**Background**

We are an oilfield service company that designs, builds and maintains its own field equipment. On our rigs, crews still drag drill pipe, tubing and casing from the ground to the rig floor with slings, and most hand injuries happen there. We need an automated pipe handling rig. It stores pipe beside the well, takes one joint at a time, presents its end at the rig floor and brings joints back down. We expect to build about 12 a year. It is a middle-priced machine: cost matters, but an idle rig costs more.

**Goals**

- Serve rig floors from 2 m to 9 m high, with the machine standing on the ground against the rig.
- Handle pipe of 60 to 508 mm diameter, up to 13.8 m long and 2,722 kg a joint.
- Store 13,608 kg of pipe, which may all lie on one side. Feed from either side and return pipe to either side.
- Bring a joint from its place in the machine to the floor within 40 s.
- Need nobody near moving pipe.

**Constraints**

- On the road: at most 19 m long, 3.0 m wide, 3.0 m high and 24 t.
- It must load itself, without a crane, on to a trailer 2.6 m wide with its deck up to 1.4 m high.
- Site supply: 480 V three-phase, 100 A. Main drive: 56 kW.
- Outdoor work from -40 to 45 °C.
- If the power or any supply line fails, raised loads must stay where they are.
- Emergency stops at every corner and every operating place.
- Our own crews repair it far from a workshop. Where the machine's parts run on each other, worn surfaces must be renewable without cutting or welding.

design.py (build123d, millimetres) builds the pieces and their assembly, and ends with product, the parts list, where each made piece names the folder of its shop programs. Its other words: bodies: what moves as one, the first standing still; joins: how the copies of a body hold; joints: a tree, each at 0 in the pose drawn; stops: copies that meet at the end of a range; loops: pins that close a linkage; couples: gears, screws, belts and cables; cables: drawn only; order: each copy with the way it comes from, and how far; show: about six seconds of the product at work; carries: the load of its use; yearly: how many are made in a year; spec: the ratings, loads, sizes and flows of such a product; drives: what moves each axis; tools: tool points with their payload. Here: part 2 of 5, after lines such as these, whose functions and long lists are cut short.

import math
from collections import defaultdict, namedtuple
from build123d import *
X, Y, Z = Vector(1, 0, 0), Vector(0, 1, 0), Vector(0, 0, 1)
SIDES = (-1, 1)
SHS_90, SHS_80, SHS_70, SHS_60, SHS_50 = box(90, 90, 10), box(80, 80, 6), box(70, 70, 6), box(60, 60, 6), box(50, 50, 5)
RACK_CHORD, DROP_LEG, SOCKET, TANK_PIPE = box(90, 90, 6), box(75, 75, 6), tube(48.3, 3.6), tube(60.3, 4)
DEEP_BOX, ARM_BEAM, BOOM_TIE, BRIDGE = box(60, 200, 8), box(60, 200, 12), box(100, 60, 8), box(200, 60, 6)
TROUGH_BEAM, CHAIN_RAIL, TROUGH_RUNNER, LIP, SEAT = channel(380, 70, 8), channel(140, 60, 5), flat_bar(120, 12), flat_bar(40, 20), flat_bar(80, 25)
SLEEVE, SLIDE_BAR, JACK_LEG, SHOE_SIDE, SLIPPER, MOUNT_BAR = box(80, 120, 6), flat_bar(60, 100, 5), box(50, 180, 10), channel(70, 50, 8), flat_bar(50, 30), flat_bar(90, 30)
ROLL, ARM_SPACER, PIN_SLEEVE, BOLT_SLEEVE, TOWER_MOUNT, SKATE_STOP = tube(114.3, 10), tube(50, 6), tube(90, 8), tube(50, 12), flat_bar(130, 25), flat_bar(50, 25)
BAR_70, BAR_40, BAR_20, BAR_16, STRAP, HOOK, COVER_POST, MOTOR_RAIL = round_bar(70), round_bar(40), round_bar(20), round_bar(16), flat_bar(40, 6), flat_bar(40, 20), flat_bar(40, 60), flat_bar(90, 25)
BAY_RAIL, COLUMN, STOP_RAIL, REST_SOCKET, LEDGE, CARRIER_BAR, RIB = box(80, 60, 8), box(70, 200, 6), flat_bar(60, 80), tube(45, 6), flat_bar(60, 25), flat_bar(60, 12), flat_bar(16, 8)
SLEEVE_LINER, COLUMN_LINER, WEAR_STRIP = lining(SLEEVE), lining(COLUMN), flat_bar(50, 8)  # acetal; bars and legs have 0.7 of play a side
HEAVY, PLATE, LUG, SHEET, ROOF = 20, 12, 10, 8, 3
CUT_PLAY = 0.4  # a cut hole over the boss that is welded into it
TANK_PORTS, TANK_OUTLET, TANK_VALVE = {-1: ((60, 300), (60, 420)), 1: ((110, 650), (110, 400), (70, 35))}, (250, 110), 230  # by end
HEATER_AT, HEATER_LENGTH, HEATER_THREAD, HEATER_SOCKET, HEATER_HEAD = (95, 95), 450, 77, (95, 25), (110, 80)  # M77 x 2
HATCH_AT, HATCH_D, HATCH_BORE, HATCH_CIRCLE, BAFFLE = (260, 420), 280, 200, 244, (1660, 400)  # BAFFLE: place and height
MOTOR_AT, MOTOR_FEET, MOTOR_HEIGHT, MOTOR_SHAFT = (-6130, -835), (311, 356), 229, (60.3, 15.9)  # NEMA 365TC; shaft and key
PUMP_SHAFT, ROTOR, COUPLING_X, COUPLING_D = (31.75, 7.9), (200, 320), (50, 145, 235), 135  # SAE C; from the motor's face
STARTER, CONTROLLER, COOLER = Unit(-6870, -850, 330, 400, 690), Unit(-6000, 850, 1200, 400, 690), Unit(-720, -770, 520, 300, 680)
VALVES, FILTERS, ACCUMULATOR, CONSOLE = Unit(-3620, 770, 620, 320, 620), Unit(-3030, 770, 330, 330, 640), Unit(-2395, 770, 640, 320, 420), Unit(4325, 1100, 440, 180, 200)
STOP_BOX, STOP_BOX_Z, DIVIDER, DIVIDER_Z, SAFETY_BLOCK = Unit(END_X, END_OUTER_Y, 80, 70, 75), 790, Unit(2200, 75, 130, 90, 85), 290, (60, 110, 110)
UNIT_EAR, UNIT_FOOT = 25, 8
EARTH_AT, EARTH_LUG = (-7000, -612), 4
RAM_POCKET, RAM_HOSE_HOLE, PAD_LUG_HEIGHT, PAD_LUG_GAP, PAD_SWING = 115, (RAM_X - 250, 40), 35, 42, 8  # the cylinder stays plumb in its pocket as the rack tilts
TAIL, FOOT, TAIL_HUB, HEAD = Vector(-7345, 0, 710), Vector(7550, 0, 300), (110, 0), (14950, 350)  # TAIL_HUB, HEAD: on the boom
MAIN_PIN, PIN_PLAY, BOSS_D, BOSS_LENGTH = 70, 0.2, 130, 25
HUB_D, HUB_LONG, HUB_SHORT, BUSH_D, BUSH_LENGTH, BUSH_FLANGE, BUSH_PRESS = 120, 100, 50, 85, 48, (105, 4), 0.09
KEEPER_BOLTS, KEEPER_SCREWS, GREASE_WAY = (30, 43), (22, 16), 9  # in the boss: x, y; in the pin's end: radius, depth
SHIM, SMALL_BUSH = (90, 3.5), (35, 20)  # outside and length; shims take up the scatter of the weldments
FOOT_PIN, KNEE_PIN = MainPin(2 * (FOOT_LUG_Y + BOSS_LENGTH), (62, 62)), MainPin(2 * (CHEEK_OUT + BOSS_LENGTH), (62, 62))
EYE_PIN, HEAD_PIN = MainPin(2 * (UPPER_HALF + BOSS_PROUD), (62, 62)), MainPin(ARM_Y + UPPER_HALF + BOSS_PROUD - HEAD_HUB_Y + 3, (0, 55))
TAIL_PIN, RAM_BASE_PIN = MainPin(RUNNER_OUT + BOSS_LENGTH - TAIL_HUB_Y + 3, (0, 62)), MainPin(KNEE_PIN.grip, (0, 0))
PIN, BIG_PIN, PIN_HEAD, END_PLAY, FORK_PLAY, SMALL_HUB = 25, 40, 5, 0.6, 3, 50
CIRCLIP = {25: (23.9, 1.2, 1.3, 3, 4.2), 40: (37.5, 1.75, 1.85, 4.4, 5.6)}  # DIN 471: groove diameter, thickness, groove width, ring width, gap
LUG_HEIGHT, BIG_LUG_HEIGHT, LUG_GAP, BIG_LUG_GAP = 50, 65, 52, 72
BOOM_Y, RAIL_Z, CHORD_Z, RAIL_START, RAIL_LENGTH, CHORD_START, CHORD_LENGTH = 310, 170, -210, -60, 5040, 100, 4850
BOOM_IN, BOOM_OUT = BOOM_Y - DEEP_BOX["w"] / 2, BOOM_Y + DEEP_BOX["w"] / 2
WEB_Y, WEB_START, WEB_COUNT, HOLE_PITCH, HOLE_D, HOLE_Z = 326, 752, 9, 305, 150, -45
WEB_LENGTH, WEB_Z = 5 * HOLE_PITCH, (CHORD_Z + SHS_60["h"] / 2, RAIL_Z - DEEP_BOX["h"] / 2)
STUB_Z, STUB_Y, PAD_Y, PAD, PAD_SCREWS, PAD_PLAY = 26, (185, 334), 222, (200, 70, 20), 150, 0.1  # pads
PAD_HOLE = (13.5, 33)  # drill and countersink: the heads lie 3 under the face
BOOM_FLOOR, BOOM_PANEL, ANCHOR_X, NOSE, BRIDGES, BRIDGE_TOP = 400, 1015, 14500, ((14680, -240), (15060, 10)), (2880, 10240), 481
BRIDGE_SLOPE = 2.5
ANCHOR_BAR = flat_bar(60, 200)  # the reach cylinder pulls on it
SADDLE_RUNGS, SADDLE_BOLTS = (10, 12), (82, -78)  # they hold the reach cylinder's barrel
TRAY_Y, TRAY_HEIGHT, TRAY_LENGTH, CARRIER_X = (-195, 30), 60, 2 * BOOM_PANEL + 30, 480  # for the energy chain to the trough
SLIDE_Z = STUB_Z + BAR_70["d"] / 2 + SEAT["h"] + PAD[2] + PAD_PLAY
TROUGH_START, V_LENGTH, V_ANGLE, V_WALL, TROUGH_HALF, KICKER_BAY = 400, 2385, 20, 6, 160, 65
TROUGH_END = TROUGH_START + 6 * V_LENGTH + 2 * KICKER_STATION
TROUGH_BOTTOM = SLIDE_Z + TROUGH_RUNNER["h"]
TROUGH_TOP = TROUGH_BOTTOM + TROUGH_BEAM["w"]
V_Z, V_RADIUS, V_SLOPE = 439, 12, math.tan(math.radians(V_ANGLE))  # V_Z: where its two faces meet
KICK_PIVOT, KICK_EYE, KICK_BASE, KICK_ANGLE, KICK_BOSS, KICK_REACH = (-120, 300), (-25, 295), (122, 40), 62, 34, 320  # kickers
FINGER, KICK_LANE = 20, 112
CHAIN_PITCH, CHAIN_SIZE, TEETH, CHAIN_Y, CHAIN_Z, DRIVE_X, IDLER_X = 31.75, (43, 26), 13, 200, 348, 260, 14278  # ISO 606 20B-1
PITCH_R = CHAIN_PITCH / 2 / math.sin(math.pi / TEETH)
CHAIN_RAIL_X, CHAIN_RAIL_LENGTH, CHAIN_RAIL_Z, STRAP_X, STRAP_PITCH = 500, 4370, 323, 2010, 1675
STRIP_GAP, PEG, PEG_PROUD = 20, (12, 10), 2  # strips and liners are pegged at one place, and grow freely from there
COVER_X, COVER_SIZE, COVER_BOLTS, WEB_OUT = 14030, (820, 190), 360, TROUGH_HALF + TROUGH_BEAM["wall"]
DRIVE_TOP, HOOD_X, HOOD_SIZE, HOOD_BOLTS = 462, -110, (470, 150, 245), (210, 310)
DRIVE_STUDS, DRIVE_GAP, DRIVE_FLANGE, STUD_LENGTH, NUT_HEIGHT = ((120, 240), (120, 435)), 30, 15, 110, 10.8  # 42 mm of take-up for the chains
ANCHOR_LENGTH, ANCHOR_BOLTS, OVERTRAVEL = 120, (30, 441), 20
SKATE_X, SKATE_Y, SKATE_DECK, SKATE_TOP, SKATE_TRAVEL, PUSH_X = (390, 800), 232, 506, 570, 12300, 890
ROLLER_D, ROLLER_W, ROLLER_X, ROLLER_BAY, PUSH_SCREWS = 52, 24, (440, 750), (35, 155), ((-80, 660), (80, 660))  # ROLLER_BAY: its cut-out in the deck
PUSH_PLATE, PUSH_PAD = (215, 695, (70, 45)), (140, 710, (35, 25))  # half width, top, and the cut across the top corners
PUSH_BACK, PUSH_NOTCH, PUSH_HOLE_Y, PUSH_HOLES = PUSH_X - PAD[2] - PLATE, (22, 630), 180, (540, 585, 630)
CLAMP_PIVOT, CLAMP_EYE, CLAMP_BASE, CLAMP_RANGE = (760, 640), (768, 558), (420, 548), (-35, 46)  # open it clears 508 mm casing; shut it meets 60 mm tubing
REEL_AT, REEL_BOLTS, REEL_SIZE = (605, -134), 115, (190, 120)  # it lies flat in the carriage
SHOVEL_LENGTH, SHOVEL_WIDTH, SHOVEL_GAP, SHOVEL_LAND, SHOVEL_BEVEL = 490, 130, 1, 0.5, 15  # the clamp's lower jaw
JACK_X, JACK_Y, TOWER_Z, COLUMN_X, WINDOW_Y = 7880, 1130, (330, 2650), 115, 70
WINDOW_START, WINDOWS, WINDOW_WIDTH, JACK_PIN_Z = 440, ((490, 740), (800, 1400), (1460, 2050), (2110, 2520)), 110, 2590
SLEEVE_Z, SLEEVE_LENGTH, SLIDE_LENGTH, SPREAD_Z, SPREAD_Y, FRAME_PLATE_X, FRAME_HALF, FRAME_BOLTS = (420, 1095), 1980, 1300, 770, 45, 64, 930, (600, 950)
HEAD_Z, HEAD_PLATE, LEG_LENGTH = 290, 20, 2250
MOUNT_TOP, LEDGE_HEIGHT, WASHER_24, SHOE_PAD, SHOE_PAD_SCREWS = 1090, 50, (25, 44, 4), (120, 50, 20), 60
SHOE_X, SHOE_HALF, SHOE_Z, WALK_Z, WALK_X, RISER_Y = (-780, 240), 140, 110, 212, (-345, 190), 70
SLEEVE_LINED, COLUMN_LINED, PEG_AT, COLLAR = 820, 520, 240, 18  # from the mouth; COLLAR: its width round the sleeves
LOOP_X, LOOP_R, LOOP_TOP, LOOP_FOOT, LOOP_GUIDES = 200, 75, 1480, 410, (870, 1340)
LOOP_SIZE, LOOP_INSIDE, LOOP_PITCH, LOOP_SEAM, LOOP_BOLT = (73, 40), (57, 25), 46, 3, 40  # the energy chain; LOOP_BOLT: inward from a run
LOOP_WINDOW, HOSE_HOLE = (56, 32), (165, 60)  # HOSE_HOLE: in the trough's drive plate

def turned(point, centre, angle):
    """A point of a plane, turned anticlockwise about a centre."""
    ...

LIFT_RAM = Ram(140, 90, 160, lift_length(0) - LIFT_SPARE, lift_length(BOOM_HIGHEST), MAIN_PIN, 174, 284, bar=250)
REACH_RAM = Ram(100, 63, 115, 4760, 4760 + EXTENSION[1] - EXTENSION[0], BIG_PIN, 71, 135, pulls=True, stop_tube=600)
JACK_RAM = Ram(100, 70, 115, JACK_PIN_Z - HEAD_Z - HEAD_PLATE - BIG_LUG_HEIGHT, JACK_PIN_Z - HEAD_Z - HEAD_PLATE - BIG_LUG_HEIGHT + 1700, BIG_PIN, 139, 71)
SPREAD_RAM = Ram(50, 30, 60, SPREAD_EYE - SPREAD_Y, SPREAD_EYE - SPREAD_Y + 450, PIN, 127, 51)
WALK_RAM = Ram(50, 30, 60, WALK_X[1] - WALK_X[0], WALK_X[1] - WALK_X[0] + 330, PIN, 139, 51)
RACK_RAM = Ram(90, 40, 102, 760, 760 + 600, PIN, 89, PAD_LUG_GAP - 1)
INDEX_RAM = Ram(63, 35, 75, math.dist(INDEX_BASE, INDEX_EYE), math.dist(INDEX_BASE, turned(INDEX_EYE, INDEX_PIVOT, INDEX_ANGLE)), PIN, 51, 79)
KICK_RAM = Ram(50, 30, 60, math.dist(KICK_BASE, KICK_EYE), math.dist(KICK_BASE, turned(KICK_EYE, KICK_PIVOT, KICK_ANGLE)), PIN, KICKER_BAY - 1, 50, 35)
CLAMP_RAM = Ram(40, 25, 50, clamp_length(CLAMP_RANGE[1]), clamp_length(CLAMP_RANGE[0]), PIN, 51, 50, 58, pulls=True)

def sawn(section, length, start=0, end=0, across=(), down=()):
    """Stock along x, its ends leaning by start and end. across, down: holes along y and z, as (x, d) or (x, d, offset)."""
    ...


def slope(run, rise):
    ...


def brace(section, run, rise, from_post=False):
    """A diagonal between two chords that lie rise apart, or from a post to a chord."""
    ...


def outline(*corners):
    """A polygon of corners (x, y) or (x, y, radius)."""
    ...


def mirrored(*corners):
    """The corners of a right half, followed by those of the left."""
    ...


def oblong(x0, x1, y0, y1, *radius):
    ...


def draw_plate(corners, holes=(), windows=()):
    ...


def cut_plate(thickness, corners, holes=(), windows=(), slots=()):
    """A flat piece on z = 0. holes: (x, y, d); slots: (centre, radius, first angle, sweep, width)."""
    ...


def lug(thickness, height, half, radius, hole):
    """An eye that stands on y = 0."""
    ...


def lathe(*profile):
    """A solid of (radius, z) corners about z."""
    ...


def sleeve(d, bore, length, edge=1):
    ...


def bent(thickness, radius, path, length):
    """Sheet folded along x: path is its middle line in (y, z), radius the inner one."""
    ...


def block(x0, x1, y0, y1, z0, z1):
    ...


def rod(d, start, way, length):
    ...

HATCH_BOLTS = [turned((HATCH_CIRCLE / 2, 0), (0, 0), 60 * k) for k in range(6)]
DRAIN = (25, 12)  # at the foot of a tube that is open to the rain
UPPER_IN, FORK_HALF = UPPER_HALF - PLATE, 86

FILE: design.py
def make_head_sleeve():
    return sawn(PIN_SLEEVE, 2 * UPPER_IN)


# Pivots

def make_pin_boss():
    return sleeve(BOSS_D, MAIN_PIN, BOSS_LENGTH)


def make_keeper_boss():
    ring = make_pin_boss()
    with BuildPart() as boss:
        add(ring)
        with Locations(*((k * KEEPER_BOLTS[0], KEEPER_BOLTS[1], BOSS_LENGTH) for k in SIDES)):
            Hole(5)
    return boss.part


def make_long_hub():
    return sleeve(HUB_D, BUSH_D, HUB_LONG)


def make_short_hub():
    return sleeve(HUB_D, BUSH_D, HUB_SHORT)


def make_bush():
    """The flange bears on z = 0."""
    b, r, f, t = MAIN_PIN / 2, (BUSH_D + BUSH_PRESS) / 2, BUSH_FLANGE[0] / 2, BUSH_FLANGE[1]
    return lathe((b + 1, -BUSH_LENGTH), (r - 1, -BUSH_LENGTH), (r, 1 - BUSH_LENGTH), (r, 0), (f, 0), (f, t), (b + 1, t), (b, t - 1), (b, 1 - BUSH_LENGTH))


def make_keeper_plate():
    """It is bolted to the pin's end and to the boss, so that the pin can neither walk nor turn."""
    (x, y), r = KEEPER_BOLTS, KEEPER_SCREWS[0]
    return cut_plate(SHEET, mirrored((r + 16, -22, 10), (x + 16, y + 15, 10)), [(0, 0, 18), *((k * at[0], at[1], 11) for at in ((x, y), (r, 0)) for k in SIDES)])


def main_pin(pin):
    """z = 0 is the face of the keeper's boss."""
    r, tip = (MAIN_PIN - PIN_PLAY) / 2, -pin.grip - 2
    shaft = lathe((0, tip), (r - 2, tip), (r, tip + 2), (r, -2), (r - 2, 0), (0, 0))
    with BuildPart() as piece:
        add(shaft)
        with GridLocations(2 * KEEPER_SCREWS[0], 0, 2, 1):
            CounterBoreHole(4.25, 5, KEEPER_SCREWS[1], KEEPER_SCREWS[1] + 5)  # M10
        for z, way, depth in zip((0, tip), (-Z, Z), pin.greased):
            if depth:
                add(rod(10, (0, 0, z), way, 10), mode=Mode.SUBTRACT)  # M10 x 1
                add(rod(GREASE_WAY, (0, 0, z), way, depth + 5), mode=Mode.SUBTRACT)
                add(rod(6, Vector(0, 0, z) + way * depth, X, r + 1), mode=Mode.SUBTRACT)
    return piece.part


def make_foot_pin():
    return main_pin(FOOT_PIN)


def make_knee_pin():
    return main_pin(KNEE_PIN)


def make_ram_base_pin():
    return main_pin(RAM_BASE_PIN)


def make_ram_eye_pin():
    return main_pin(EYE_PIN)


def make_head_pin():
    return main_pin(HEAD_PIN)


def make_tail_pin():
    return main_pin(TAIL_PIN)


def end_play(grip):
    """Forks over 50 wide are welded, and scatter: shims take up what is left."""
    return FORK_PLAY if grip > 50 else END_PLAY


def pin_groove(d, grip):
    """The diameter and the flanks of the circlip's groove."""
    return CIRCLIP[d][0], -grip - end_play(grip) - CIRCLIP[d][2], -grip - end_play(grip)


def pin_profile(d, grip, play=PIN_PLAY):
    """The head bears on z = 0."""
    r, (groove, outer, inner), tip = (d - play) / 2, pin_groove(d, grip), -grip - math.ceil(end_play(grip)) - 6
    return [(0, tip), (r - 1, tip), (r, tip + 1), (r, outer), (groove / 2, outer), (groove / 2, inner), (r, inner), (r, 0), (d / 2 + 4, 0), (d / 2 + 4, PIN_HEAD), (0, PIN_HEAD)]


def make_pin_25x50():
    return lathe(*pin_profile(PIN, 50))


def make_pin_25x62():
    return lathe(*pin_profile(PIN, 62))


def make_pin_25x72():
    return lathe(*pin_profile(PIN, 72))


def make_pin_25x100():
    return lathe(*pin_profile(PIN, 100))


def make_pin_25x110():
    return lathe(*pin_profile(PIN, 110))


def make_pin_25x120():
    return lathe(*pin_profile(PIN, 120))


def make_pin_25x144():
    return lathe(*pin_profile(PIN, 144))


def make_pin_25x160():
    return lathe(*pin_profile(PIN, 160))


def make_pin_40x96():
    return lathe(*pin_profile(BIG_PIN, 96))


def make_pin_40x160():
    return lathe(*pin_profile(BIG_PIN, 160))


# Boom

def make_boom_rail():
    return sawn(DEEP_BOX, RAIL_LENGTH)


def make_boom_chord():
    return sawn(SHS_60, CHORD_LENGTH)


def make_boom_web():
    holes = [((k + 0.5) * HOLE_PITCH, HOLE_Z, HOLE_D) for k in range(5)]
    return cut_plate(SHEET, oblong(0, WEB_LENGTH, *WEB_Z), [*holes, (2 * HOLE_PITCH, STUB_Z, BAR_70["d"] + CUT_PLAY)])


def make_boom_stub():
    return sawn(BAR_70, STUB_Y[1] - STUB_Y[0])


def make_stub_gusset():  # under a stub that carries a pad
    web, top = WEB_Y - SHEET / 2, STUB_Z - BAR_70["d"] / 2
    return cut_plate(PLATE, [(STUB_Y[0] + 10, top), (web, top), (web, WEB_Z[0]), (web - 30, WEB_Z[0]), (STUB_Y[0] + 10, top - 40)])


def make_boom_rung():
    return sawn(SHS_60, 2 * BOOM_IN)


def make_boom_brace():
    return brace(SHS_50, BOOM_PANEL - 190, 2 * BOOM_IN)


def make_anchor_beam():
    return sawn(ANCHOR_BAR, 2 * BOOM_IN)


def make_anchor_lug():
    """A long foot, and a neck that clears the end of the barrel."""
    height = HOLE_Z - WEB_Z[0]
    return cut_plate(PLATE, mirrored((90, 0), (90, 10), (50, height - 55, 40), (45, height + 45, 43)), [(0, height, BIG_PIN)])


def saddle_plate(way, corners, bolt):
    """A plate with a slot for the reach cylinder's barrel, open upward (1) or downward (-1)."""
    r, (y, z) = REACH_RAM.tube / 2 + 0.5, SADDLE_BOLTS
    flat = draw_plate(mirrored(*corners), [(0, HOLE_Z, 2 * r), *((k * y, z, bolt) for k in SIDES)])
    with BuildPart() as piece:
        with BuildSketch():
            add(flat)
            with Locations((0, HOLE_Z + way * r)):
                Rectangle(2 * r, 2 * r, mode=Mode.SUBTRACT)
        extrude(amount=LUG)
    return piece.part


def make_barrel_saddle():
    return saddle_plate(1, [(70, WEB_Z[0]), (70, -140), (102, -105), (102, HOLE_Z + 10, 8)], 10)


def make_saddle_cap():
    return saddle_plate(-1, [(102, -98, 8), (102, HOLE_Z, 20), (45, 36, 40)], 11)


TRAY_FOLD = ROOF, 2 * ROOF, [(TRAY_Y[0], TRAY_HEIGHT), (TRAY_Y[0], ROOF / 2), (TRAY_Y[1], ROOF / 2), (TRAY_Y[1], TRAY_HEIGHT)]


def make_hose_tray():
    return bent(*TRAY_FOLD, TRAY_LENGTH)


RAIL_TOP = RAIL_Z + DEEP_BOX["h"] / 2


def make_tail_plate():
    return cut_plate(PLATE, [(-95, -90, 40), (60, NOSE[0][1] + 10), (WEB_START + 20, NOSE[0][1] + 10), (WEB_START + 20, RAIL_TOP - 20), (-95, RAIL_TOP - 20, 20)], [(*TAIL_HUB, HUB_D + CUT_PLAY)])


def make_tail_web():
    return cut_plate(PLATE, [(-85, -70, 30), (CHORD_START, WEB_Z[0]), (WEB_START, WEB_Z[0]), (WEB_START, WEB_Z[1]), (-85, WEB_Z[1])], [(*TAIL_HUB, HUB_D + CUT_PLAY)])


HEAD_EAR = [(NOSE[1][0] - 10, RAIL_TOP), (HEAD[0] + 85, HEAD[1] + 90, 85), (HEAD[0] - 70, HEAD[1] + 90, 85), (HEAD[0] - 230, RAIL_TOP)]


def make_nose_plate():
    web_end = WEB_START + WEB_COUNT * WEB_LENGTH
    back = web_end - 200
    return cut_plate(PLATE, [(back, NOSE[0][1]), *NOSE, *HEAD_EAR, (back, RAIL_TOP), (back - 130, RAIL_Z - 60, 30), (back - 130, WEB_Z[0], 30)], [(*HEAD, HUB_D + CUT_PLAY), (web_end - HOLE_PITCH / 2, HOLE_Z, 80)])


def make_head_ear():
    return cut_plate(PLATE, HEAD_EAR, [(*HEAD, HUB_D + CUT_PLAY)])


def make_nose_chin():
    return cut_plate(SHEET, oblong(10, round(math.dist(*NOSE)) - 10, -BOOM_OUT, BOOM_OUT), windows=[oblong(70, round(math.dist(*NOSE)) - 70, 70 - BOOM_OUT, BOOM_OUT - 70, 30)])


def make_nose_beam():
    return sawn(BOOM_TIE, 2 * BOOM_OUT)


def make_pad_seat():
    return sawn(SEAT, PAD[0], down=[(PAD[0] / 2 + k * PAD_SCREWS / 2, 12) for k in SIDES])


def make_slide_pad():
    """It sits on the tips of two bolts that come up through its seat; with these out, it slides from under the trough."""
    return cut_plate(PAD[2], oblong(-PAD[0] / 2, PAD[0] / 2, -PAD[1] / 2, PAD[1] / 2, 5), [(k * PAD_SCREWS / 2, 0, PAD_HOLE[0]) for k in SIDES])


def make_hold_down_lip():
    return sawn(LIP, RAIL_LENGTH)


def make_bridge_post():
    return sawn(BRIDGE, BRIDGE_TOP - RAIL_TOP, end=BRIDGE_SLOPE)


def make_bridge_cap():  # pipe rolls over it between truss and trough
    return cut_plate(PLATE, oblong(-104, 104, -54, 54, 8))


# Trough. Beams and V are joined from lengths that the saw and the laser take

def make_trough_beam():
    return sawn(TROUGH_BEAM, (TROUGH_END - TROUGH_START) / 4)


def make_trough_runner():
    return sawn(TROUGH_RUNNER, TROUGH_END / 3)


def make_chain_rail():
    return sawn(CHAIN_RAIL, CHAIN_RAIL_LENGTH, across=[(CHAIN_RAIL_LENGTH / 2, PEG[0], CHAIN_RAIL["h"] / 2)])


def make_wear_strip():  # under each run of the chains
    length = CHAIN_RAIL_LENGTH - STRIP_GAP
    return sawn(WEAR_STRIP, length, down=[(length / 2, PEG[0])])


def make_rail_strap():
    return sawn(STRAP, CHAIN_RAIL["w"] + WEAR_STRIP["h"])


V_UNDER = V_Z - V_WALL / math.cos(math.radians(V_ANGLE))
V_HALF = TROUGH_HALF - V_WALL / 2 * math.sin(math.radians(V_ANGLE))
V_FOLD = V_WALL, V_RADIUS, [(k * V_HALF, (V_Z + V_UNDER) / 2 + abs(k) * V_HALF * V_SLOPE) for k in (-1, 0, 1)]


def make_v_plate():
    return bent(*V_FOLD, V_LENGTH)


def make_diaphragm():
    return cut_plate(LUG, mirrored((0, V_UNDER), (TROUGH_HALF, V_UNDER + TROUGH_HALF * V_SLOPE), (TROUGH_HALF, TROUGH_BOTTOM)), windows=[oblong(-85, 85, HOSE_HOLE[0] - 18, 320, 40)])


def make_kicker_plate():
    corners = mirrored((0, V_Z - 1), (TROUGH_HALF, V_Z - 1 + TROUGH_HALF * V_SLOPE), (TROUGH_HALF, TROUGH_BOTTOM), (152, TROUGH_BOTTOM), (152, KICK_BASE[1] - 32, 28), (92, KICK_BASE[1] - 32, 28), (70, 60, 20))
    return cut_plate(LUG, corners, [(k * y, z, PIN) for y, z in (KICK_PIVOT, KICK_BASE) for k in SIDES], [oblong(-55, 55, KICK_LANE - 25, 250, 20)])


def make_kicker_finger():
    """It lies under the V, and sweeps the pipe up the near slope and over the edge, where its face ends upright."""
    (y, z), (eye_y, eye_z) = KICK_PIVOT, KICK_EYE
    face = lambda out, up, r: (*turned((y + out, z + up), KICK_PIVOT, 90 - KICK_ANGLE), r)
    corners = [face(KICK_REACH, KICK_BOSS, 10), face(-KICK_BOSS, KICK_BOSS, 30), face(-KICK_BOSS, -KICK_BOSS, 30), (eye_y - 46, eye_z - 2, 10), (eye_y - 15, eye_z - 26, 22), (eye_y + 18, eye_z - 26, 24), face(KICK_REACH, 8, 10)]
    return cut_plate(FINGER, corners, [(y, z, SMALL_HUB), (*KICK_EYE, SMALL_BUSH[0])])


def make_kicker_hub():
    return sleeve(SMALL_HUB, SMALL_BUSH[0], KICKER_BAY - 2)


def make_tip_plate():
    edge = TROUGH_HALF + 45
    return cut_plate(PLATE, mirrored((0, V_Z), ((TROUGH_TOP - V_Z) / V_SLOPE, TROUGH_TOP), (edge, TROUGH_TOP, 5), (edge, SLIDE_Z + 2, 5), (110, SLIDE_Z + 2, 5), (95, 280, 40)))


def make_drive_plate():
    return cut_plate(PLATE, mirrored((0, V_Z), (TROUGH_HALF, V_Z + TROUGH_HALF * V_SLOPE), (WEB_OUT, V_Z + TROUGH_HALF * V_SLOPE), (WEB_OUT, TROUGH_BOTTOM)), [(0, *HOSE_HOLE), *((k * y, z, 12) for y, z in DRIVE_STUDS for k in SIDES)])


def make_hanger_deck():
    return cut_plate(HEAVY, oblong(-220, 220, -TROUGH_HALF, TROUGH_HALF))


def make_hanger_lug():
    return lug(PLATE, TROUGH_BOTTOM + 10 - HOLE_Z, 200, 48, BIG_PIN)


def make_idler_tie():  # it joins the two idler axles into one shaft
    return sawn(BAR_70, 2 * TROUGH_HALF)


def make_divider_seat():
    x = DIVIDER.length / 2 + UNIT_EAR
    return cut_plate(PLATE, oblong(-x - UNIT_EAR, x + UNIT_EAR, -TROUGH_HALF, TROUGH_HALF), [(i * x, k * DIVIDER.y, 12) for i in SIDES for k in SIDES])


def make_carrier_bar():  # it takes the energy chain's moving end
    return sawn(CARRIER_BAR, 2 * TROUGH_HALF + 40)


COVER_Y = WEB_OUT + CHAIN_RAIL["h"]


def make_cover_post():
    return sawn(COVER_POST, 60, down=[(30, 10)])


def make_cover_end():
    return sawn(CARRIER_BAR, COVER_SIZE[1])


def make_idler_cover():
    return cut_plate(ROOF, oblong(-COVER_SIZE[0] / 2, COVER_SIZE[0] / 2, -COVER_SIZE[1] / 2, COVER_SIZE[1] / 2, 8), [(k * COVER_BOLTS, 0, 11) for k in SIDES])


IDLER_WIDTH, IDLER_HUB, IDLER_PLAY = 30, 100, 0.04  # for a bearing 3208, whose inner ring stands still on an f6 seat
IDLER_SEAT = CHAIN_Y - IDLER_WIDTH / 2 - END_PLAY / 2 - WEB_OUT
IDLER_AXLE = [*((r, IDLER_SEAT - z) for r, z in pin_profile(BIG_PIN, IDLER_WIDTH, IDLER_PLAY)[:-3]), (30, IDLER_SEAT), (30, 0), (0, 0)]
IDLER_GROOVE = (CIRCLIP[BIG_PIN][0], *(IDLER_SEAT - z for z in pin_groove(BIG_PIN, IDLER_WIDTH)[1:]))
HOOD_PATH = [(k * (HOOD_SIZE[1] - ROOF / 2), DRIVE_TOP + ROOF / 2 - drop * HOOD_SIZE[2]) for k, drop in ((-1, 1), (-1, 0), (1, 0), (1, 1))]
HOOD_FOLD, HOOD_SLOT, HOOD_HOLE = (ROOF, 2 * ROOF, HOOD_PATH), 126, 11


def make_idler_axle():
    return lathe(*IDLER_AXLE)


def make_drive_hood():
    """It drops over the gearbox, between the sprockets."""
    (length, half, drop), x, r = HOOD_SIZE, DRIVE_X - HOOD_X, HOOD_SLOT / 2
    hood = bent(*HOOD_FOLD, length)
    with BuildPart() as piece:
        add(hood)
        add(rod(HOOD_SLOT, (x, -half - 1, CHAIN_Z), Y, 2 * half + 2), mode=Mode.SUBTRACT)
        add(block(x - r, x + r, -half - 1, half + 1, CHAIN_Z - drop, CHAIN_Z), mode=Mode.SUBTRACT)
        for x in HOOD_BOLTS:
            add(rod(HOOD_HOLE, (x - HOOD_X, 0, DRIVE_TOP), Z, ROOF), mode=Mode.SUBTRACT)
    return piece.part


# Skate

ROLLER_Z, CHAIN_TOP, SKATE_MIDDLE = TROUGH_TOP + ROLLER_D / 2, CHAIN_Z + PITCH_R + CHAIN_SIZE[1] / 2, sum(SKATE_X) / 2


def make_skate_side():
    x0, x1 = SKATE_X
    return cut_plate(PLATE, [(x0, 460, 10), (x0 + 110, 460), (x0 + 130, 420, 10), (x1 - 130, 420, 10), (x1 - 110, 460), (x1, 460, 10), (x1, SKATE_TOP, 10), (x0, SKATE_TOP, 10)], [*((x, ROLLER_Z, 20) for x in ROLLER_X), *((SKATE_MIDDLE + k * ANCHOR_BOLTS[0], ANCHOR_BOLTS[1], 13) for k in SIDES)])


def make_skate_deck():
    """It lies low between the sides, cut away for the rollers."""
    (rear, front), (room, y), tail = ROLLER_X, ROLLER_BAY, CLAMP_BASE[0] - 40
    half = [(tail, 50, 10), (rear + room, 50, 10), (rear + room, SKATE_Y), (front - room, SKATE_Y), (front - room, y, 10), (front + room, y, 10), (PUSH_BACK, PUSH_HOLE_Y)]
    return cut_plate(LUG, [*half, *((c[0], -c[1], *c[2:]) for c in half[::-1])], [(REEL_AT[0] + k * REEL_BOLTS, REEL_AT[1], 10) for k in SIDES])


def make_skate_hook():
    return sawn(HOOK, SKATE_X[1] - SKATE_X[0] - 40)


def make_skate_stop():
    return sawn(SKATE_STOP, 80)


def make_roller_spacer():
    with BuildPart() as spacer:
        Cylinder(22, PLATE, align=(Align.CENTER, Align.CENTER, Align.MIN))
        Hole(10 + CUT_PLAY / 2)
    return spacer.part


def make_skate_mast():
    z = SKATE_DECK + LUG
    x = CLAMP_BASE[0] - 35
    top, low = CLAMP_PIVOT[1] + 35, CLAMP_BASE[1] + 32
    corners = [(x, z), (PUSH_BACK, z), (PUSH_BACK, top), (CLAMP_PIVOT[0] - 25, top, 30), (CLAMP_PIVOT[0] - 130, low, 30), (x, low, 25)]
    arm = (CLAMP_EYE[0] - CLAMP_PIVOT[0], CLAMP_EYE[1] - CLAMP_PIVOT[1])
    return cut_plate(LUG, corners, [(*CLAMP_PIVOT, PIN), (*CLAMP_BASE, PIN)], slots=[(CLAMP_PIVOT, math.hypot(*arm), slope(*arm) - CLAMP_RANGE[1], CLAMP_RANGE[1] - CLAMP_RANGE[0], 38)])


SHOVEL_Z = V_Z + (SHOVEL_GAP + V_WALL) / math.cos(math.radians(V_ANGLE))


def make_skate_shovel():  # two form a V, whose ground edge slips under the pipe's end; the clamp presses the pipe on to it
    bevel = (V_WALL - SHOVEL_LAND) / math.tan(math.radians(SHOVEL_BEVEL))
    side = Plane.XZ * outline((0, 0), (SHOVEL_LENGTH, 0), (SHOVEL_LENGTH, SHOVEL_LAND), (SHOVEL_LENGTH - bevel, V_WALL), (0, V_WALL))
    with BuildPart() as shovel:
        extrude(side, amount=SHOVEL_WIDTH / 2, both=True)
    return shovel.part


def push_outline(low, half, top, corner):
    y, z = PUSH_NOTCH
    return mirrored((0, low, V_RADIUS), (min(half, 150), low + min(half, 150) * V_SLOPE), *([(half, SKATE_DECK)] if half > 150 else []), (half, top - corner[1], 15), (half - corner[0], top, 15), (y, top, 5), (y, z, 15))


def make_push_plate():
    return cut_plate(PLATE, push_outline(SHOVEL_Z, *PUSH_PLATE), [*((*at, 12) for at in PUSH_SCREWS), *((k * PUSH_HOLE_Y, z, 20) for k in SIDES for z in PUSH_HOLES)])


def make_push_pad():
    flat = draw_plate(push_outline(SHOVEL_Z + 2, *PUSH_PAD))
    with BuildPart() as pad:
        extrude(flat, amount=PAD[2])
        with Locations(*((*at, PAD[2]) for at in PUSH_SCREWS)):
            CounterSinkHole(PAD_HOLE[0] / 2, PAD_HOLE[1] / 2, counter_sink_angle=90)
    return pad.part


def make_clamp_arm():
    """Its neck rises behind the push plate. The tip grips drill pipe and tubing, the heel grips casing."""
    (x, z), (u, w) = CLAMP_EYE, CLAMP_PIVOT
    neck = [(u - 42, w + 60, 20), (u - 40, w - 10, 20), (x - 24, z - 26, 22), (x + 24, z - 26, 22), (u + 40, w, 20), (u + 52, w + 80, 20)]
    bar = [(925, 760, 20), (948, 800, 15), (940, 840, 5), (1238, 920, 8), (1227, 962, 8), (640, 805, 10), (648, 725, 20)]
    return cut_plate(FINGER, neck + bar, [(*CLAMP_PIVOT, SMALL_HUB), (x, z, SMALL_BUSH[0])], [[(765, 795, 8), (800, 755, 12), (868, 778, 12), (860, 820, 8)]])


def make_clamp_hub():
    return sleeve(SMALL_HUB, SMALL_BUSH[0], LUG_GAP - 2)


# Jacks and their frames

def make_frame_sleeve():
    return sawn(SLEEVE, SLEEVE_LENGTH, down=[(PEG_AT, PEG[0])])


def make_sleeve_collar():  # it keeps the mouths of two sleeves from spreading
    x, y = SLEEVE["w"] + CUT_PLAY / 2, (SLEEVE["h"] + CUT_PLAY) / 2
    return cut_plate(PLATE, oblong(-x - COLLAR, x + COLLAR, -y - COLLAR, y + COLLAR, 15), windows=[oblong(-x, x, -y, y, SLEEVE["r"])])


def make_sleeve_liner():
    return sawn(SLEEVE_LINER, SLEEVE_LINED, down=[(PEG_AT, PEG[0])])


def make_frame_plate():
    low, high = SLEEVE_Z[0] + SLEEVE["h"] / 2, SLEEVE_Z[1] - SLEEVE["h"] / 2
    inner, outer = [(100, 600, 35), (100, 960, 35), (700, 960, 30)], [(860, 570, 35), (860, 960, 30), (270, 570, 30)]
    windows = [[(k * y, z, r) for y, z, r in w] for w in (inner, outer) for k in SIDES]
    stitches = [oblong(y - 95, y + 95, z, z + 30) for y in range(-750, 751, 300) for z in (low - 10, high - 20)]
    return cut_plate(SHEET, oblong(-FRAME_HALF, FRAME_HALF, low, high), [(k * SPREAD_Y, SPREAD_Z, PIN) for k in SIDES], windows + stitches)


FRAME_BOTTOM = SLEEVE_Z[0] - SLEEVE["h"] / 2


def make_frame_mount():
    return sawn(MOUNT_BAR, MOUNT_TOP - FRAME_BOTTOM, down=[(z - FRAME_BOTTOM, 24) for z in FRAME_BOLTS])


def make_frame_ledge():  # over a mount it takes the jacks' thrust off the bolts; under it, the frame's weight
    return sawn(LEDGE, LEDGE_HEIGHT)


def make_tower_column():
    return sawn(COLUMN, TOWER_Z[1] - TOWER_Z[0], down=[(PEG_AT, PEG[0])])


def make_column_liner():
    return sawn(COLUMN_LINER, COLUMN_LINED, down=[(PEG_AT, PEG[0])])


def make_tower_plate():
    half, w = COLUMN_X - COLUMN["w"] / 2, WINDOW_WIDTH / 2
    windows = [oblong(-w, w, *z, 10) for z in WINDOWS[:-1]] + [mirrored((w, WINDOWS[-1][0], 10), (w, WINDOWS[-1][1], w - 2))]
    return cut_plate(LUG, oblong(-half, half, WINDOW_START, TOWER_Z[1]), [(0, JACK_PIN_Z, BIG_PIN)], windows)


def make_tower_mount():
    return sawn(TOWER_MOUNT, 2 * COLUMN_X + 30)


def make_slide_bar():
    return sawn(SLIDE_BAR, SLIDE_LENGTH)


def loop_window(x, y):
    length, width = LOOP_WINDOW
    return oblong(x - length / 2, x + length / 2, y - width / 2, y + width / 2, width / 2 - 1)


def make_loop_shelf():
    """An end of the energy chain stands on it."""
    back = COLUMN_X + COLUMN["w"] / 2 - LOOP_X
    return cut_plate(LUG, [(back, -28), (45, -28, 10), (45, LOOP_BOLT + 18, 10), (back, LOOP_BOLT + 18)], [(0, LOOP_BOLT, 10)], [loop_window(0, 0)])


def make_loop_post():
    return sawn(CARRIER_BAR, LOOP_FOOT - HEAD_Z - HEAD_PLATE)


def make_loop_guide():
    """It lies beside the loop, which rolls past it."""
    return sawn(STRAP, 115)


def make_jack_leg():
    return sawn(JACK_LEG, LEG_LENGTH, across=[DRAIN])


def make_jack_head():
    return cut_plate(HEAD_PLATE, oblong(-165, 265, -125, 125, 20), windows=[loop_window(LOOP_X, LOOP_R)])


def make_jack_lug():
    return lug(PLATE, BIG_LUG_HEIGHT, 55, 42, BIG_PIN)


SLIPPER_X, SLIPPER_Z = (WALK_X[0] - 40, 130), SHOE_Z + LUG + SHOE_SIDE["wall"] + PAD_PLAY + SHOE_PAD[2]
SHOE_PADS_X = (SLIPPER_X[0] + SHOE_PAD[0] / 2, SLIPPER_X[1] - SHOE_PAD[0] / 2)


def make_shoe_riser():
    return cut_plate(LUG, [(SLIPPER_X[0], SLIPPER_Z + 8), (SLIPPER_X[1], SLIPPER_Z + 8), (SLIPPER_X[1], HEAD_Z), (-165, HEAD_Z), (SLIPPER_X[0], WALK_Z + 30, 20)], [(WALK_X[0], WALK_Z, PIN)], [oblong(-100, 60, 205, 260, 20)])


def make_shoe_slipper():
    return sawn(SLIPPER, SLIPPER_X[1] - SLIPPER_X[0], down=[(x - SLIPPER_X[0] + k * SHOE_PAD_SCREWS / 2, 12) for x in SHOE_PADS_X for k in SIDES])


def make_shoe_pad():
    with BuildPart() as pad:
        with BuildSketch():
            RectangleRounded(SHOE_PAD[0], SHOE_PAD[1], 5)
        extrude(amount=SHOE_PAD[2])
        with Locations((0, 0, SHOE_PAD[2])), GridLocations(SHOE_PAD_SCREWS, 0, 2, 1):
            CounterSinkHole(PAD_HOLE[0] / 2, PAD_HOLE[1] / 2, counter_sink_angle=90)
    return pad.part


def make_shoe_sole():
    return cut_plate(LUG, oblong(*SHOE_X, -SHOE_HALF - 10, SHOE_HALF + 10, 10))


def make_shoe_side():
    return sawn(SHOE_SIDE, SHOE_X[1] - SHOE_X[0])


def make_shoe_lug():
    return lug(LUG, WALK_Z - SHOE_Z - LUG, 45, 28, PIN)


# Bought: cylinders lie along x from the base pin, drawn closed

def ram_sizes(ram):
    """Eye radius, the barrel's ends, the ends of its bore, and the length of the piston with its stop tube."""
    eye = 0.85 * ram.pin
    start, end = 1.4 * ram.pin, ram.closed - max(eye, ram.fork - 2) - 16
    spare = end - start - (ram.open - ram.closed) - ram.stop_tube
    wall = min(spare / 3, 0.6 * ram.bore)
    piston = wall + ram.stop_tube
    return eye, start, end, end - wall - (ram.open - ram.closed) - piston, end - wall, piston


def barrel(ram):
    eye, start, end, bottom, gland, _ = ram_sizes(ram)
    with BuildPart() as piece:
        add(rod(ram.tube, (start, 0, 0), X, end - start))
        chamfer(piece.edges().filter_by(GeomType.CIRCLE), 3)
        add(rod(2 * eye, (0, -ram.base / 2, 0), Y, ram.base))
        add(block(0, start + 1, -0.3 * ram.tube, 0.3 * ram.tube, -0.6 * eye, 0.6 * eye))
        add(block(start + 5, start + 5 + 0.6 * ram.bore, -0.2 * ram.bore, 0.2 * ram.bore, 0, ram.tube / 2 + 0.15 * ram.bore))  # holding valve
        add(rod(ram.pin, (0, -ram.base, 0), Y, 2 * ram.base), mode=Mode.SUBTRACT)
        add(rod(ram.bore, (bottom, 0, 0), X, gland - bottom), mode=Mode.SUBTRACT)
        add(rod(ram.rod + 0.1, (gland, 0, 0), X, end - gland), mode=Mode.SUBTRACT)
    return piece.part

def piston_rod(ram):
    eye, _, _, bottom, _, piston = ram_sizes(ram)
    neck, gap = ram.fork + 8, FINGER + 2
    with BuildPart() as piece:
        add(rod(ram.bore - 0.1, (bottom, 0, 0), X, piston))
        add(rod(ram.rod, (bottom, 0, 0), X, ram.closed - bottom - (neck if ram.fork else 0.6 * eye)))
        add(rod(2 * eye, (ram.closed, -ram.end / 2, 0), Y, ram.end))
        if ram.fork:
            add(block(ram.closed - neck, ram.closed, -ram.end / 2, ram.end / 2, -0.8 * eye, 0.8 * eye))
            add(block(ram.closed - ram.fork, ram.closed + eye, -gap / 2, gap / 2, -eye, eye), mode=Mode.SUBTRACT)
        add(rod(ram.pin, (ram.closed, -ram.end, 0), Y, 2 * ram.end), mode=Mode.SUBTRACT)
    return piece.part


EYE_NIPPLE = Vector(-ram_sizes(LIFT_RAM)[0], 0, 0)


def make_lift_barrel():
    blank = barrel(LIFT_RAM)
    with BuildPart() as piece:
        add(blank)
        add(rod(10, EYE_NIPPLE - X, X, -EYE_NIPPLE.X), mode=Mode.SUBTRACT)  # M10 x 1
    return piece.part


def make_lift_rod():
    return piston_rod(LIFT_RAM)


def make_reach_barrel():
    return barrel(REACH_RAM)


def make_reach_rod():
    return piston_rod(REACH_RAM)


def make_jack_barrel():
    return barrel(JACK_RAM)


def make_jack_rod():
    return piston_rod(JACK_RAM)


def make_spread_barrel():
    return barrel(SPREAD_RAM)


def make_spread_rod():
    return piston_rod(SPREAD_RAM)


def make_walk_barrel():
    return barrel(WALK_RAM)


def make_walk_rod():
    return piston_rod(WALK_RAM)


def make_rack_barrel():
    return barrel(RACK_RAM)


def make_rack_rod():
    return piston_rod(RACK_RAM)


def make_index_barrel():
    return barrel(INDEX_RAM)


def make_index_rod():
    return piston_rod(INDEX_RAM)


def make_kick_barrel():
    return barrel(KICK_RAM)


def make_kick_rod():
    return piston_rod(KICK_RAM)


def make_clamp_barrel():
    return barrel(CLAMP_RAM)


def make_clamp_rod():
    return piston_rod(CLAMP_RAM)


def make_head_grommet():
    (length, width), grip = LOOP_WINDOW, HEAD_PLATE
    with BuildPart() as grommet:
        for z, thickness, lip in ((-3, 3, 5), (0, grip, 0), (grip, 3, 5)):
            with BuildSketch(Plane.XY.offset(z)):
                RectangleRounded(length + lip, width + lip, (width + lip) / 2 - 1)
                RectangleRounded(length - 8, width - 8, width / 2 - 5, mode=Mode.SUBTRACT)
            extrude(amount=thickness)
    return grommet.part


LOOP_RISE = LOOP_TOP - LOOP_FOOT - LUG
LOOP_JOINTS = range(LOOP_RISE, LOOP_PITCH, -LOOP_PITCH)


def loop_band(thickness):
    """The two runs and the bend, seen from the side."""
    with BuildSketch() as band:
        for r, mode in ((LOOP_R + thickness / 2, Mode.ADD), (LOOP_R - thickness / 2, Mode.SUBTRACT)):
            with Locations((0, LOOP_RISE)):
                Circle(r, mode=mode)
                Rectangle(2 * r, LOOP_RISE - SHEET, align=(Align.CENTER, Align.MAX), mode=mode)
    return band.sketch


def loop_bracket():
    """An end of the energy chain, on z = 0. Its throat leads the hoses through the shelf."""
    (width, height), (length, across) = LOOP_SIZE, LOOP_WINDOW
    with BuildPart() as bracket:
        add(block(-width / 2, width / 2, LOOP_R - LOOP_BOLT - 16, LOOP_R + height / 2, 0, SHEET))
        with BuildSketch(), Locations((0, LOOP_R)):
            SlotOverall(length - CUT_PLAY, across - CUT_PLAY)
        extrude(amount=-LUG - 3)
        with BuildSketch(Plane.XY.offset(SHEET)):
            with Locations((0, LOOP_R)):
                SlotOverall(length - 8, across - 16)
            with Locations((0, LOOP_R - LOOP_BOLT)):
                Circle(5.5)
        extrude(amount=-SHEET - LUG - 3, mode=Mode.SUBTRACT)
    return bracket.part


def make_energy_chain():
    """Covered links, and the bracket on the tower."""
    width, height = LOOP_SIZE
    (links, laps, passage), bracket = (loop_band(t) for t in (height, height - 2 * LOOP_SEAM, LOOP_INSIDE[1])), loop_bracket()
    with BuildPart() as chain:
        with BuildSketch(Plane.YZ):
            add(links)
            with Locations(*((0, z) for z in LOOP_JOINTS)):
                Rectangle(4 * LOOP_R, LOOP_SEAM, mode=Mode.SUBTRACT)
            with Locations((0, LOOP_RISE)), PolarLocations(LOOP_R, 4, 36, 144):
                Rectangle(2 * height, LOOP_SEAM, mode=Mode.SUBTRACT)
        extrude(amount=width / 2, both=True)
        extrude(Plane.YZ * laps, amount=width / 2 - LOOP_SEAM, both=True)
        extrude(Plane.YZ * passage, amount=LOOP_INSIDE[0] / 2, both=True, mode=Mode.SUBTRACT)
        add(block(-width, width, 0, 2 * LOOP_R, 0, SHEET + 1), mode=Mode.SUBTRACT)
        add(bracket, rotation=(0, 0, 180))
    return chain.part


def make_energy_chain_end():  # the bracket on the leg; the links that roll over to its side as the leg goes down are drawn nested in that run
    (width, height), bracket = (size - 1 for size in LOOP_INSIDE), loop_bracket()
    with BuildPart() as end:
        with BuildSketch(Plane.YZ):
            with Locations((LOOP_R, SHEET)):
                Rectangle(height, LOOP_RISE - SHEET, align=(Align.CENTER, Align.MIN))
            with Locations(*((LOOP_R + k * height / 2, z) for z in LOOP_JOINTS for k in SIDES)):
                Rectangle(LOOP_SEAM, LOOP_SEAM, mode=Mode.SUBTRACT)
        extrude(amount=width / 2, both=True)
        with Locations((0, LOOP_R, SHEET)):
            Box(width - 2 * LOOP_SEAM, height - 2 * LOOP_SEAM, 2 * LOOP_RISE, mode=Mode.SUBTRACT)
        add(bracket)
    return end.part


def round_grommet(hole, wall, grip):
    r, lip = hole / 2, hole / 2 + 0.3 * wall
    return lathe((r - wall, -3), (lip, -3), (lip, 0), (r, 0), (r, grip), (lip, grip), (lip, grip + 3), (r - wall, grip + 3))


def make_hose_grommet():
    return round_grommet(HOSE_HOLE[1], 10, PLATE)


def make_rack_grommet():
    return round_grommet(RAM_HOSE_HOLE[1], 5, RACK_CHORD["wall"])


def unit_feet(unit):
    with BuildPart() as feet:
        add(block(-unit.length / 2 - 2 * UNIT_EAR, unit.length / 2 + 2 * UNIT_EAR, -0.4 * unit.width, 0.4 * unit.width, 0, UNIT_FOOT))
        with GridLocations(unit.length + 2 * UNIT_EAR, 0, 2, 1):
            Hole(6.75)
    return feet.part


def cabinet(unit, louvres=0):
    """Its door faces -y."""
    feet, x, y = unit_feet(unit), unit.length / 2, unit.width / 2
    with BuildPart() as piece:
        add(block(-x, x, 15 - y, y, UNIT_FOOT, unit.height))
        fillet(piece.edges().filter_by(Axis.Z), 8)
        add(block(15 - x, x - 15, -y, 15 - y, 30, unit.height - 15))
        for k in range(louvres):
            add(extrude(Plane.YZ.offset(50 - x) * outline((-y, 190 + 90 * k), (-y, 250 + 90 * k), (-y - 30, 190 + 90 * k)), amount=unit.length - 100, dir=X, mode=Mode.PRIVATE))
        add(feet)
    return piece.part


def make_starter_cabinet():
    case = cabinet(STARTER)
    with BuildPart() as starter:
        add(case)
        add(rod(130, (-STARTER.length / 2, 0, 480), -X, 55))  # supply inlet
    return starter.part


def make_earth_lug():
    with BuildPart() as tag:
        add(block(-13, 25, -11, 11, 0, EARTH_LUG))
        add(rod(11, (20, 0, 5.5), X, 20))
        Hole(6.5)
    return tag.part


def make_control_cabinet():
    return cabinet(CONTROLLER)


def make_oil_cooler():
    return cabinet(COOLER, louvres=5)


def make_valve_bank():
    feet, x, y = unit_feet(VALVES), VALVES.length / 2, VALVES.width / 2
    with BuildPart() as bank:
        add(feet)
        add(block(-x, x, -60, 60, UNIT_FOOT, VALVES.height))
        for z in (150, 320, 490):
            add(block(-x, x, -100, 100, z - 55, z + 55))
            for k in range(9):
                add(rod(50, ((k - 4) * 66, -y, z), Y, 2 * y))  # solenoids
    return bank.part


def make_filter_set():
    feet = unit_feet(FILTERS)
    with BuildPart() as filters:
        add(rod(FILTERS.length - 10, (0, 0, UNIT_FOOT), Z, FILTERS.height - 60))
        fillet(filters.edges().sort_by(Axis.Z)[-1], 30)
        add(rod(200, (0, 0, UNIT_FOOT), Z, FILTERS.height - UNIT_FOOT))
        add(feet)
    return filters.part


OIL_PORT = Vector(ACCUMULATOR.length / 2 + 40, 0, ACCUMULATOR.height - ACCUMULATOR.width / 2)


def make_accumulator():
    feet, r = unit_feet(ACCUMULATOR), ACCUMULATOR.width / 2
    with BuildPart() as vessel:
        add(rod(2 * r, (-ACCUMULATOR.length / 2 - 40, 0, ACCUMULATOR.height - r), X, ACCUMULATOR.length + 80))
        fillet(vessel.edges().filter_by(GeomType.CIRCLE), 110)
        for x in (-220, 180):
            add(block(x, x + 40, -100, 100, UNIT_FOOT, ACCUMULATOR.height - r))
        add(feet)
        add(rod(24, OIL_PORT, -X, 20), mode=Mode.SUBTRACT)
    return vessel.part


def make_safety_block():
    depth, width, height = SAFETY_BLOCK
    with BuildPart() as valves:
        add(block(-height / 2, height / 2, -width / 2, width / 2, 0, depth))
        add(rod(24, (0, 0, 0), -Z, 16))
        add(rod(40, (height / 2, 0, depth / 2), X, 55))  # dump solenoid
        add(rod(56, (0, width / 2, depth / 2), Y, 25))  # gauge
    return valves.part


def make_flow_divider():
    feet, x, y = unit_feet(DIVIDER), DIVIDER.length / 2, DIVIDER.width / 2
    with BuildPart() as divider:
        add(block(-x, x, -y, y, UNIT_FOOT, DIVIDER.height))
        fillet(divider.edges().filter_by(Axis.X).group_by(Axis.Z)[-1], 20)
        add(feet)
    return divider.part


BOX_SEAT = Vector(0, -STOP_BOX.width / 2, (STOP_BOX.height + UNIT_FOOT) / 2)


def make_stop_box():
    feet, x, y = unit_feet(STOP_BOX), STOP_BOX.length / 2, STOP_BOX.width / 2
    with BuildPart() as case:
        add(block(-x, x, -y, y, UNIT_FOOT, STOP_BOX.height))
        fillet(case.edges().filter_by(Axis.Z), 6)
        add(feet)
        add(rod(22, BOX_SEAT, Y, 40), mode=Mode.SUBTRACT)
    return case.part


STOP_SEAT = (CONSOLE.length / 2 - 45, 0, CONSOLE.height)


def make_lever_console():
    feet, x, y = unit_feet(CONSOLE), CONSOLE.length / 2, CONSOLE.width / 2
    with BuildPart() as console:
        add(feet)
        add(block(-x, x, -y, y, UNIT_FOOT, CONSOLE.height))
        for k in range(6):
            add(rod(12, (40 - x + 55 * k, 0, CONSOLE.height), Z, 130))
            add(rod(28, (40 - x + 55 * k, 0, CONSOLE.height + 130), Z, 45))
        add(block(3 - x, x - 3, 3 - y, y - 3, UNIT_FOOT, CONSOLE.height - 24), mode=Mode.SUBTRACT)
        add(rod(22, STOP_SEAT, -Z, 24), mode=Mode.SUBTRACT)
    return console.part


def make_stop_button():
    return lathe((0, -20), (11, -20), (11, 0), (15, 0), (15, 11), (9, 11), (9, 20), (20, 20), (20, 39, 9), (0, 39))


PUMP_FACE, PUMP_BOLTS = 330, [turned((140, 0), (0, 0), 45 + 90 * k) for k in range(4)]


def make_motor():
    """Its feet stand on z = 0 and its shaft points along x."""
    h = MOTOR_HEIGHT
    with BuildPart() as motor:
        add(rod(430, (-470, 0, h), X, 170))  # fan cowl
        fillet(motor.edges().sort_by(Axis.X)[0], 70)
        add(rod(380, (-300, 0, h), X, 300 + PUMP_FACE))
        add(rod(420, (PUMP_FACE - 50, 0, h), X, 50))
        for angle in range(-15, 200, 15):  # fins
            add(Pos(0, 0, h) * Rot(angle, 0, 0) * block(-300, PUMP_FACE - 50, 180, 220, -4, 4))
        add(block(-90, 130, -110, 110, h, h + 370))  # terminal box
        add(block(-200, 200, -120, 120, 0, 100))
        add(block(-200, 200, -215, 215, 0, 20))
        with GridLocations(*MOTOR_FEET, 2, 2):
            Cylinder(8.75, 44, mode=Mode.SUBTRACT)
        add(rod(ROTOR[0] + 1.6, (-ROTOR[1] / 2 - 0.2, 0, h), X, ROTOR[1] + 0.4), mode=Mode.SUBTRACT)
        add(rod(MOTOR_SHAFT[0] + 0.1, (-290, 0, h), X, 290 + PUMP_FACE), mode=Mode.SUBTRACT)
        for y, z in PUMP_BOLTS:
            add(rod(16, (PUMP_FACE, y, h + z), -X, 32), mode=Mode.SUBTRACT)
    return motor.part


def keyed(shaft, x0, x1, play=0):
    """A length of shaft along x with its square key, or with play the bore that takes it."""
    d, key = shaft
    return rod(d, (x0, 0, 0), X, x1 - x0) + block(x0, x1, -key / 2, key / 2, 0, (d + key) / 2 + play)


def make_motor_rotor():
    with BuildPart() as rotor:
        add(rod(ROTOR[0], (-ROTOR[1] / 2, 0, 0), X, ROTOR[1]))
        add(rod(MOTOR_SHAFT[0], (-285, 0, 0), X, 285 + PUMP_FACE + COUPLING_X[0]))
        add(keyed(MOTOR_SHAFT, PUMP_FACE + COUPLING_X[0], PUMP_FACE + COUPLING_X[1]))
    return rotor.part


def make_coupling():
    x0, x1, x2 = COUPLING_X
    with BuildPart() as coupling:
        add(rod(COUPLING_D, (x0, 0, 0), X, x2 - x0))
        chamfer(coupling.edges().filter_by(GeomType.CIRCLE), 3)
        add(keyed(MOTOR_SHAFT, x0, x1, 0.3), mode=Mode.SUBTRACT)
        add(keyed(PUMP_SHAFT, x1, x2, 0.3), mode=Mode.SUBTRACT)
        add(rod(10, ((x0 + x1) / 2, 0, 0), -Y, COUPLING_D), mode=Mode.SUBTRACT)
    return coupling.part


def make_pump_shaft():  # with its cylinder block
    with BuildPart() as shaft:
        add(keyed(PUMP_SHAFT, COUPLING_X[1] + 30, COUPLING_X[2]))
        add(rod(PUMP_SHAFT[0], (COUPLING_X[2], 0, 0), X, 550 - COUPLING_X[2]))
        add(rod(150, (350, 0, 0), X, 150))
    return shaft.part


def make_pump():
    """With its bell housing, on the motor's C face."""
    with BuildPart() as pump:
        add(rod(350, (0, 0, 0), X, 20))
        add(Solid.make_cone(110, 100, 230, Plane((20, 0, 0), z_dir=X)))
        add(rod(250, (250, 0, 0), X, 25))
        add(block(275, 560, -100, 100, -105, 105))
        add(block(330, 520, -50, 50, 105, 170))  # load-sensing control
        add(rod(150, (560, 0, 0), X, 60))
        add(rod(175, (0, 0, 0), X, 250), mode=Mode.SUBTRACT)
        add(rod(PUMP_SHAFT[0] + 0.1, (250, 0, 0), X, 305), mode=Mode.SUBTRACT)
        add(rod(152, (349.8, 0, 0), X, 150.4), mode=Mode.SUBTRACT)
        for y, z in PUMP_BOLTS:
            add(rod(17.5, (0, y, z), X, 20), mode=Mode.SUBTRACT)
    return pump.part


def make_sight_glass():
    return lathe((0, -16), (12, -16), (12, 0), (24, 0), (24, 12, 4), (0, 12))


def make_level_switch():
    return lathe((0, -16), (12, -16), (12, 0), (30, 0), (30, 45, 8), (0, 45))


def make_breather():
    return lathe((0, -16), (12, -16), (12, 0), (18, 0), (18, 10), (32, 10), (32, 40, 8), (0, 40))


def make_tank_heater():  # its six hairpin elements are drawn as one bundle
    r, (head, high) = HEATER_THREAD / 2, HEATER_HEAD
    return lathe((0, -HEATER_LENGTH), (r - 4, -HEATER_LENGTH), (r - 4, -20), (r, -20), (r, 0), (head / 2, 0), (head / 2, high, 8), (0, high))


def make_tank_cover():
    with BuildPart() as cover:
        Cylinder(HATCH_D / 2, LUG, align=(Align.CENTER, Align.CENTER, Align.MIN))
        with Locations(*HATCH_BOLTS):
            Hole(5.5)
    return cover.part


def make_heater_socket():
    return sleeve(HEATER_SOCKET[0], HEATER_THREAD, HEATER_SOCKET[1])


def make_hose_adaptor():
    return lathe((8, -16), (12, -16), (12, 0), (18, 0), (18, 14), (13, 14), (13, 45), (8, 45))


def make_port_coupling():
    return lathe((0, -16), (12, -16), (12, 0), (18, 0), (18, 14), (13, 14), (13, 45), (0, 45))


def make_drain_plug():
    return hexagon_bolt(24, 16, 32, 14)


def make_tank_valve():
    with BuildPart() as valve:
        add(rod(TANK_PIPE["d"], (0, 0, 0), X, TANK_VALVE))
        add(rod(100, (TANK_VALVE / 2 - 45, 0, 0), X, 90))
        add(rod(24, (TANK_VALVE / 2, 0, 0), Z, 100))
        add(block(TANK_VALVE / 2 - 15, TANK_VALVE / 2 + 160, -12, 12, 100, 106))  # lever, open
        add(rod(50, (0, 0, 0), X, TANK_VALVE), mode=Mode.SUBTRACT)
    return valve.part


DRIVE_FACE, SHAFT_D, SHAFT_KEY = TROUGH_START - PLATE - DRIVE_GAP - DRIVE_X, 50, (14, 3.8)


def make_skate_drive():
    """Orbital motor, brake and bevel gearbox; the origin is on its output shaft."""
    with BuildPart() as drive:
        add(block(-90, DRIVE_FACE, -95, 95, -110, DRIVE_TOP - CHAIN_Z))
        add(block(DRIVE_FACE - DRIVE_FLANGE, DRIVE_FACE, -142, 142, -130, 109))
        add(rod(120, (0, -CHAIN_Y + 25, 0), Y, 2 * CHAIN_Y - 50))
        add(rod(140, (-90, 0, 0), -X, 150))
        add(rod(SHAFT_D + 0.1, (0, -CHAIN_Y, 0), Y, 2 * CHAIN_Y), mode=Mode.SUBTRACT)
        add(rod(90, (0, -40, 0), Y, 80), mode=Mode.SUBTRACT)
        for y, z in DRIVE_STUDS:
            for k in SIDES:
                add(rod(13.5, (DRIVE_FACE, k * y, z - CHAIN_Z), -X, DRIVE_FLANGE), mode=Mode.SUBTRACT)
        for x in HOOD_BOLTS:
            add(rod(10, (x - DRIVE_X, 0, DRIVE_TOP - CHAIN_Z), -Z, 28), mode=Mode.SUBTRACT)
    return drive.part


def make_drive_shaft():
    half = CHAIN_Y + 35
    with BuildPart() as shaft:
        add(rod(SHAFT_D, (0, -half, 0), Y, 2 * half))
        add(rod(89, (0, -39.8, 0), Y, 79.6))
        for y in (-half, half - 45):  # its keys, DIN 6885 14 x 9
            add(block(0, SHAFT_D / 2 + SHAFT_KEY[1] - 0.3, y, y + 45, -SHAFT_KEY[0] / 2, SHAFT_KEY[0] / 2))
    return shaft.part


def sprocket(bore, z0, z1, hub=85):
    """The chain is drawn as a plain band, so the teeth end at their roots."""
    with BuildPart() as wheel:
        add(rod(2 * PITCH_R - CHAIN_SIZE[1] - 0.2, (0, 0, -9), Z, 18))
        add(rod(hub, (0, 0, z0), Z, z1 - z0))
        Hole(bore / 2)
    return wheel.part


def make_drive_sprocket():
    blank = sprocket(SHAFT_D, -10, 35)
    with BuildPart() as wheel:
        add(blank)
        add(block(0, SHAFT_D / 2 + SHAFT_KEY[1], -SHAFT_KEY[0] / 2, SHAFT_KEY[0] / 2, -10, 35), mode=Mode.SUBTRACT)
        add(rod(10, (0, 0, 28), -X, 50), mode=Mode.SUBTRACT)
    return wheel.part


def make_idler_sprocket():
    """The rings of its bearing are drawn as one with the hub."""
    return sprocket(BIG_PIN, -IDLER_WIDTH / 2, IDLER_WIDTH / 2, IDLER_HUB)


def make_chain():
    span = IDLER_X - DRIVE_X
    with BuildPart() as chain:
        with BuildSketch(), Locations((span / 2, 0)):
            SlotCenterToCenter(span, 2 * PITCH_R + CHAIN_SIZE[1])
            SlotCenterToCenter(span, 2 * PITCH_R - CHAIN_SIZE[1], mode=Mode.SUBTRACT)
        extrude(amount=CHAIN_SIZE[0] / 2, both=True)
    return chain.part


def make_chain_anchor():
    """It sits astride the chain's upper run, its back on y = 0. Its pins pass through the chain, which is a plain band here."""
    (x, z), middle, half = ANCHOR_BOLTS, CHAIN_Y - SKATE_Y, CHAIN_SIZE[0] / 2 + 0.1
    with BuildPart() as anchor:
        add(block(-ANCHOR_LENGTH / 2, ANCHOR_LENGTH / 2, middle - half - 4.4, 0, CHAIN_TOP - 22, z + 14))
        add(block(-ANCHOR_LENGTH / 2, ANCHOR_LENGTH / 2, middle - half, middle + half, CHAIN_Z, CHAIN_TOP + 0.1), mode=Mode.SUBTRACT)
        for k in SIDES:
            add(rod(12, (k * x, 0, z), -Y, 26), mode=Mode.SUBTRACT)
    return anchor.part


def make_roller_stud():  # KR 52: stud 20 x 41, its last 17 threaded
    return lathe((0, -41), (10, -41), (10, 0), (18, 0), (18, 0.8), (12, 0.8), (12, 21), (18, 21), (18, ROLLER_W + 1), (0, ROLLER_W + 1))


def make_roller_ring():
    return lathe((12.03, 0.9), (ROLLER_D / 2 - 0.03, 0.9), (ROLLER_D / 2 - 0.03, ROLLER_W + 0.9), (18.1, ROLLER_W + 0.9), (18.1, 20.9), (12.03, 20.9))


def make_hose_reel():
    with BuildPart() as reel:
        add(block(-REEL_BOLTS - 15, REEL_BOLTS + 15, -20, 20, 0, UNIT_FOOT))
        with GridLocations(2 * REEL_BOLTS, 0, 2, 1):
            Hole(5.5)
        add(rod(REEL_SIZE[0], (0, 0, 0), Z, REEL_SIZE[1]))
    return reel.part
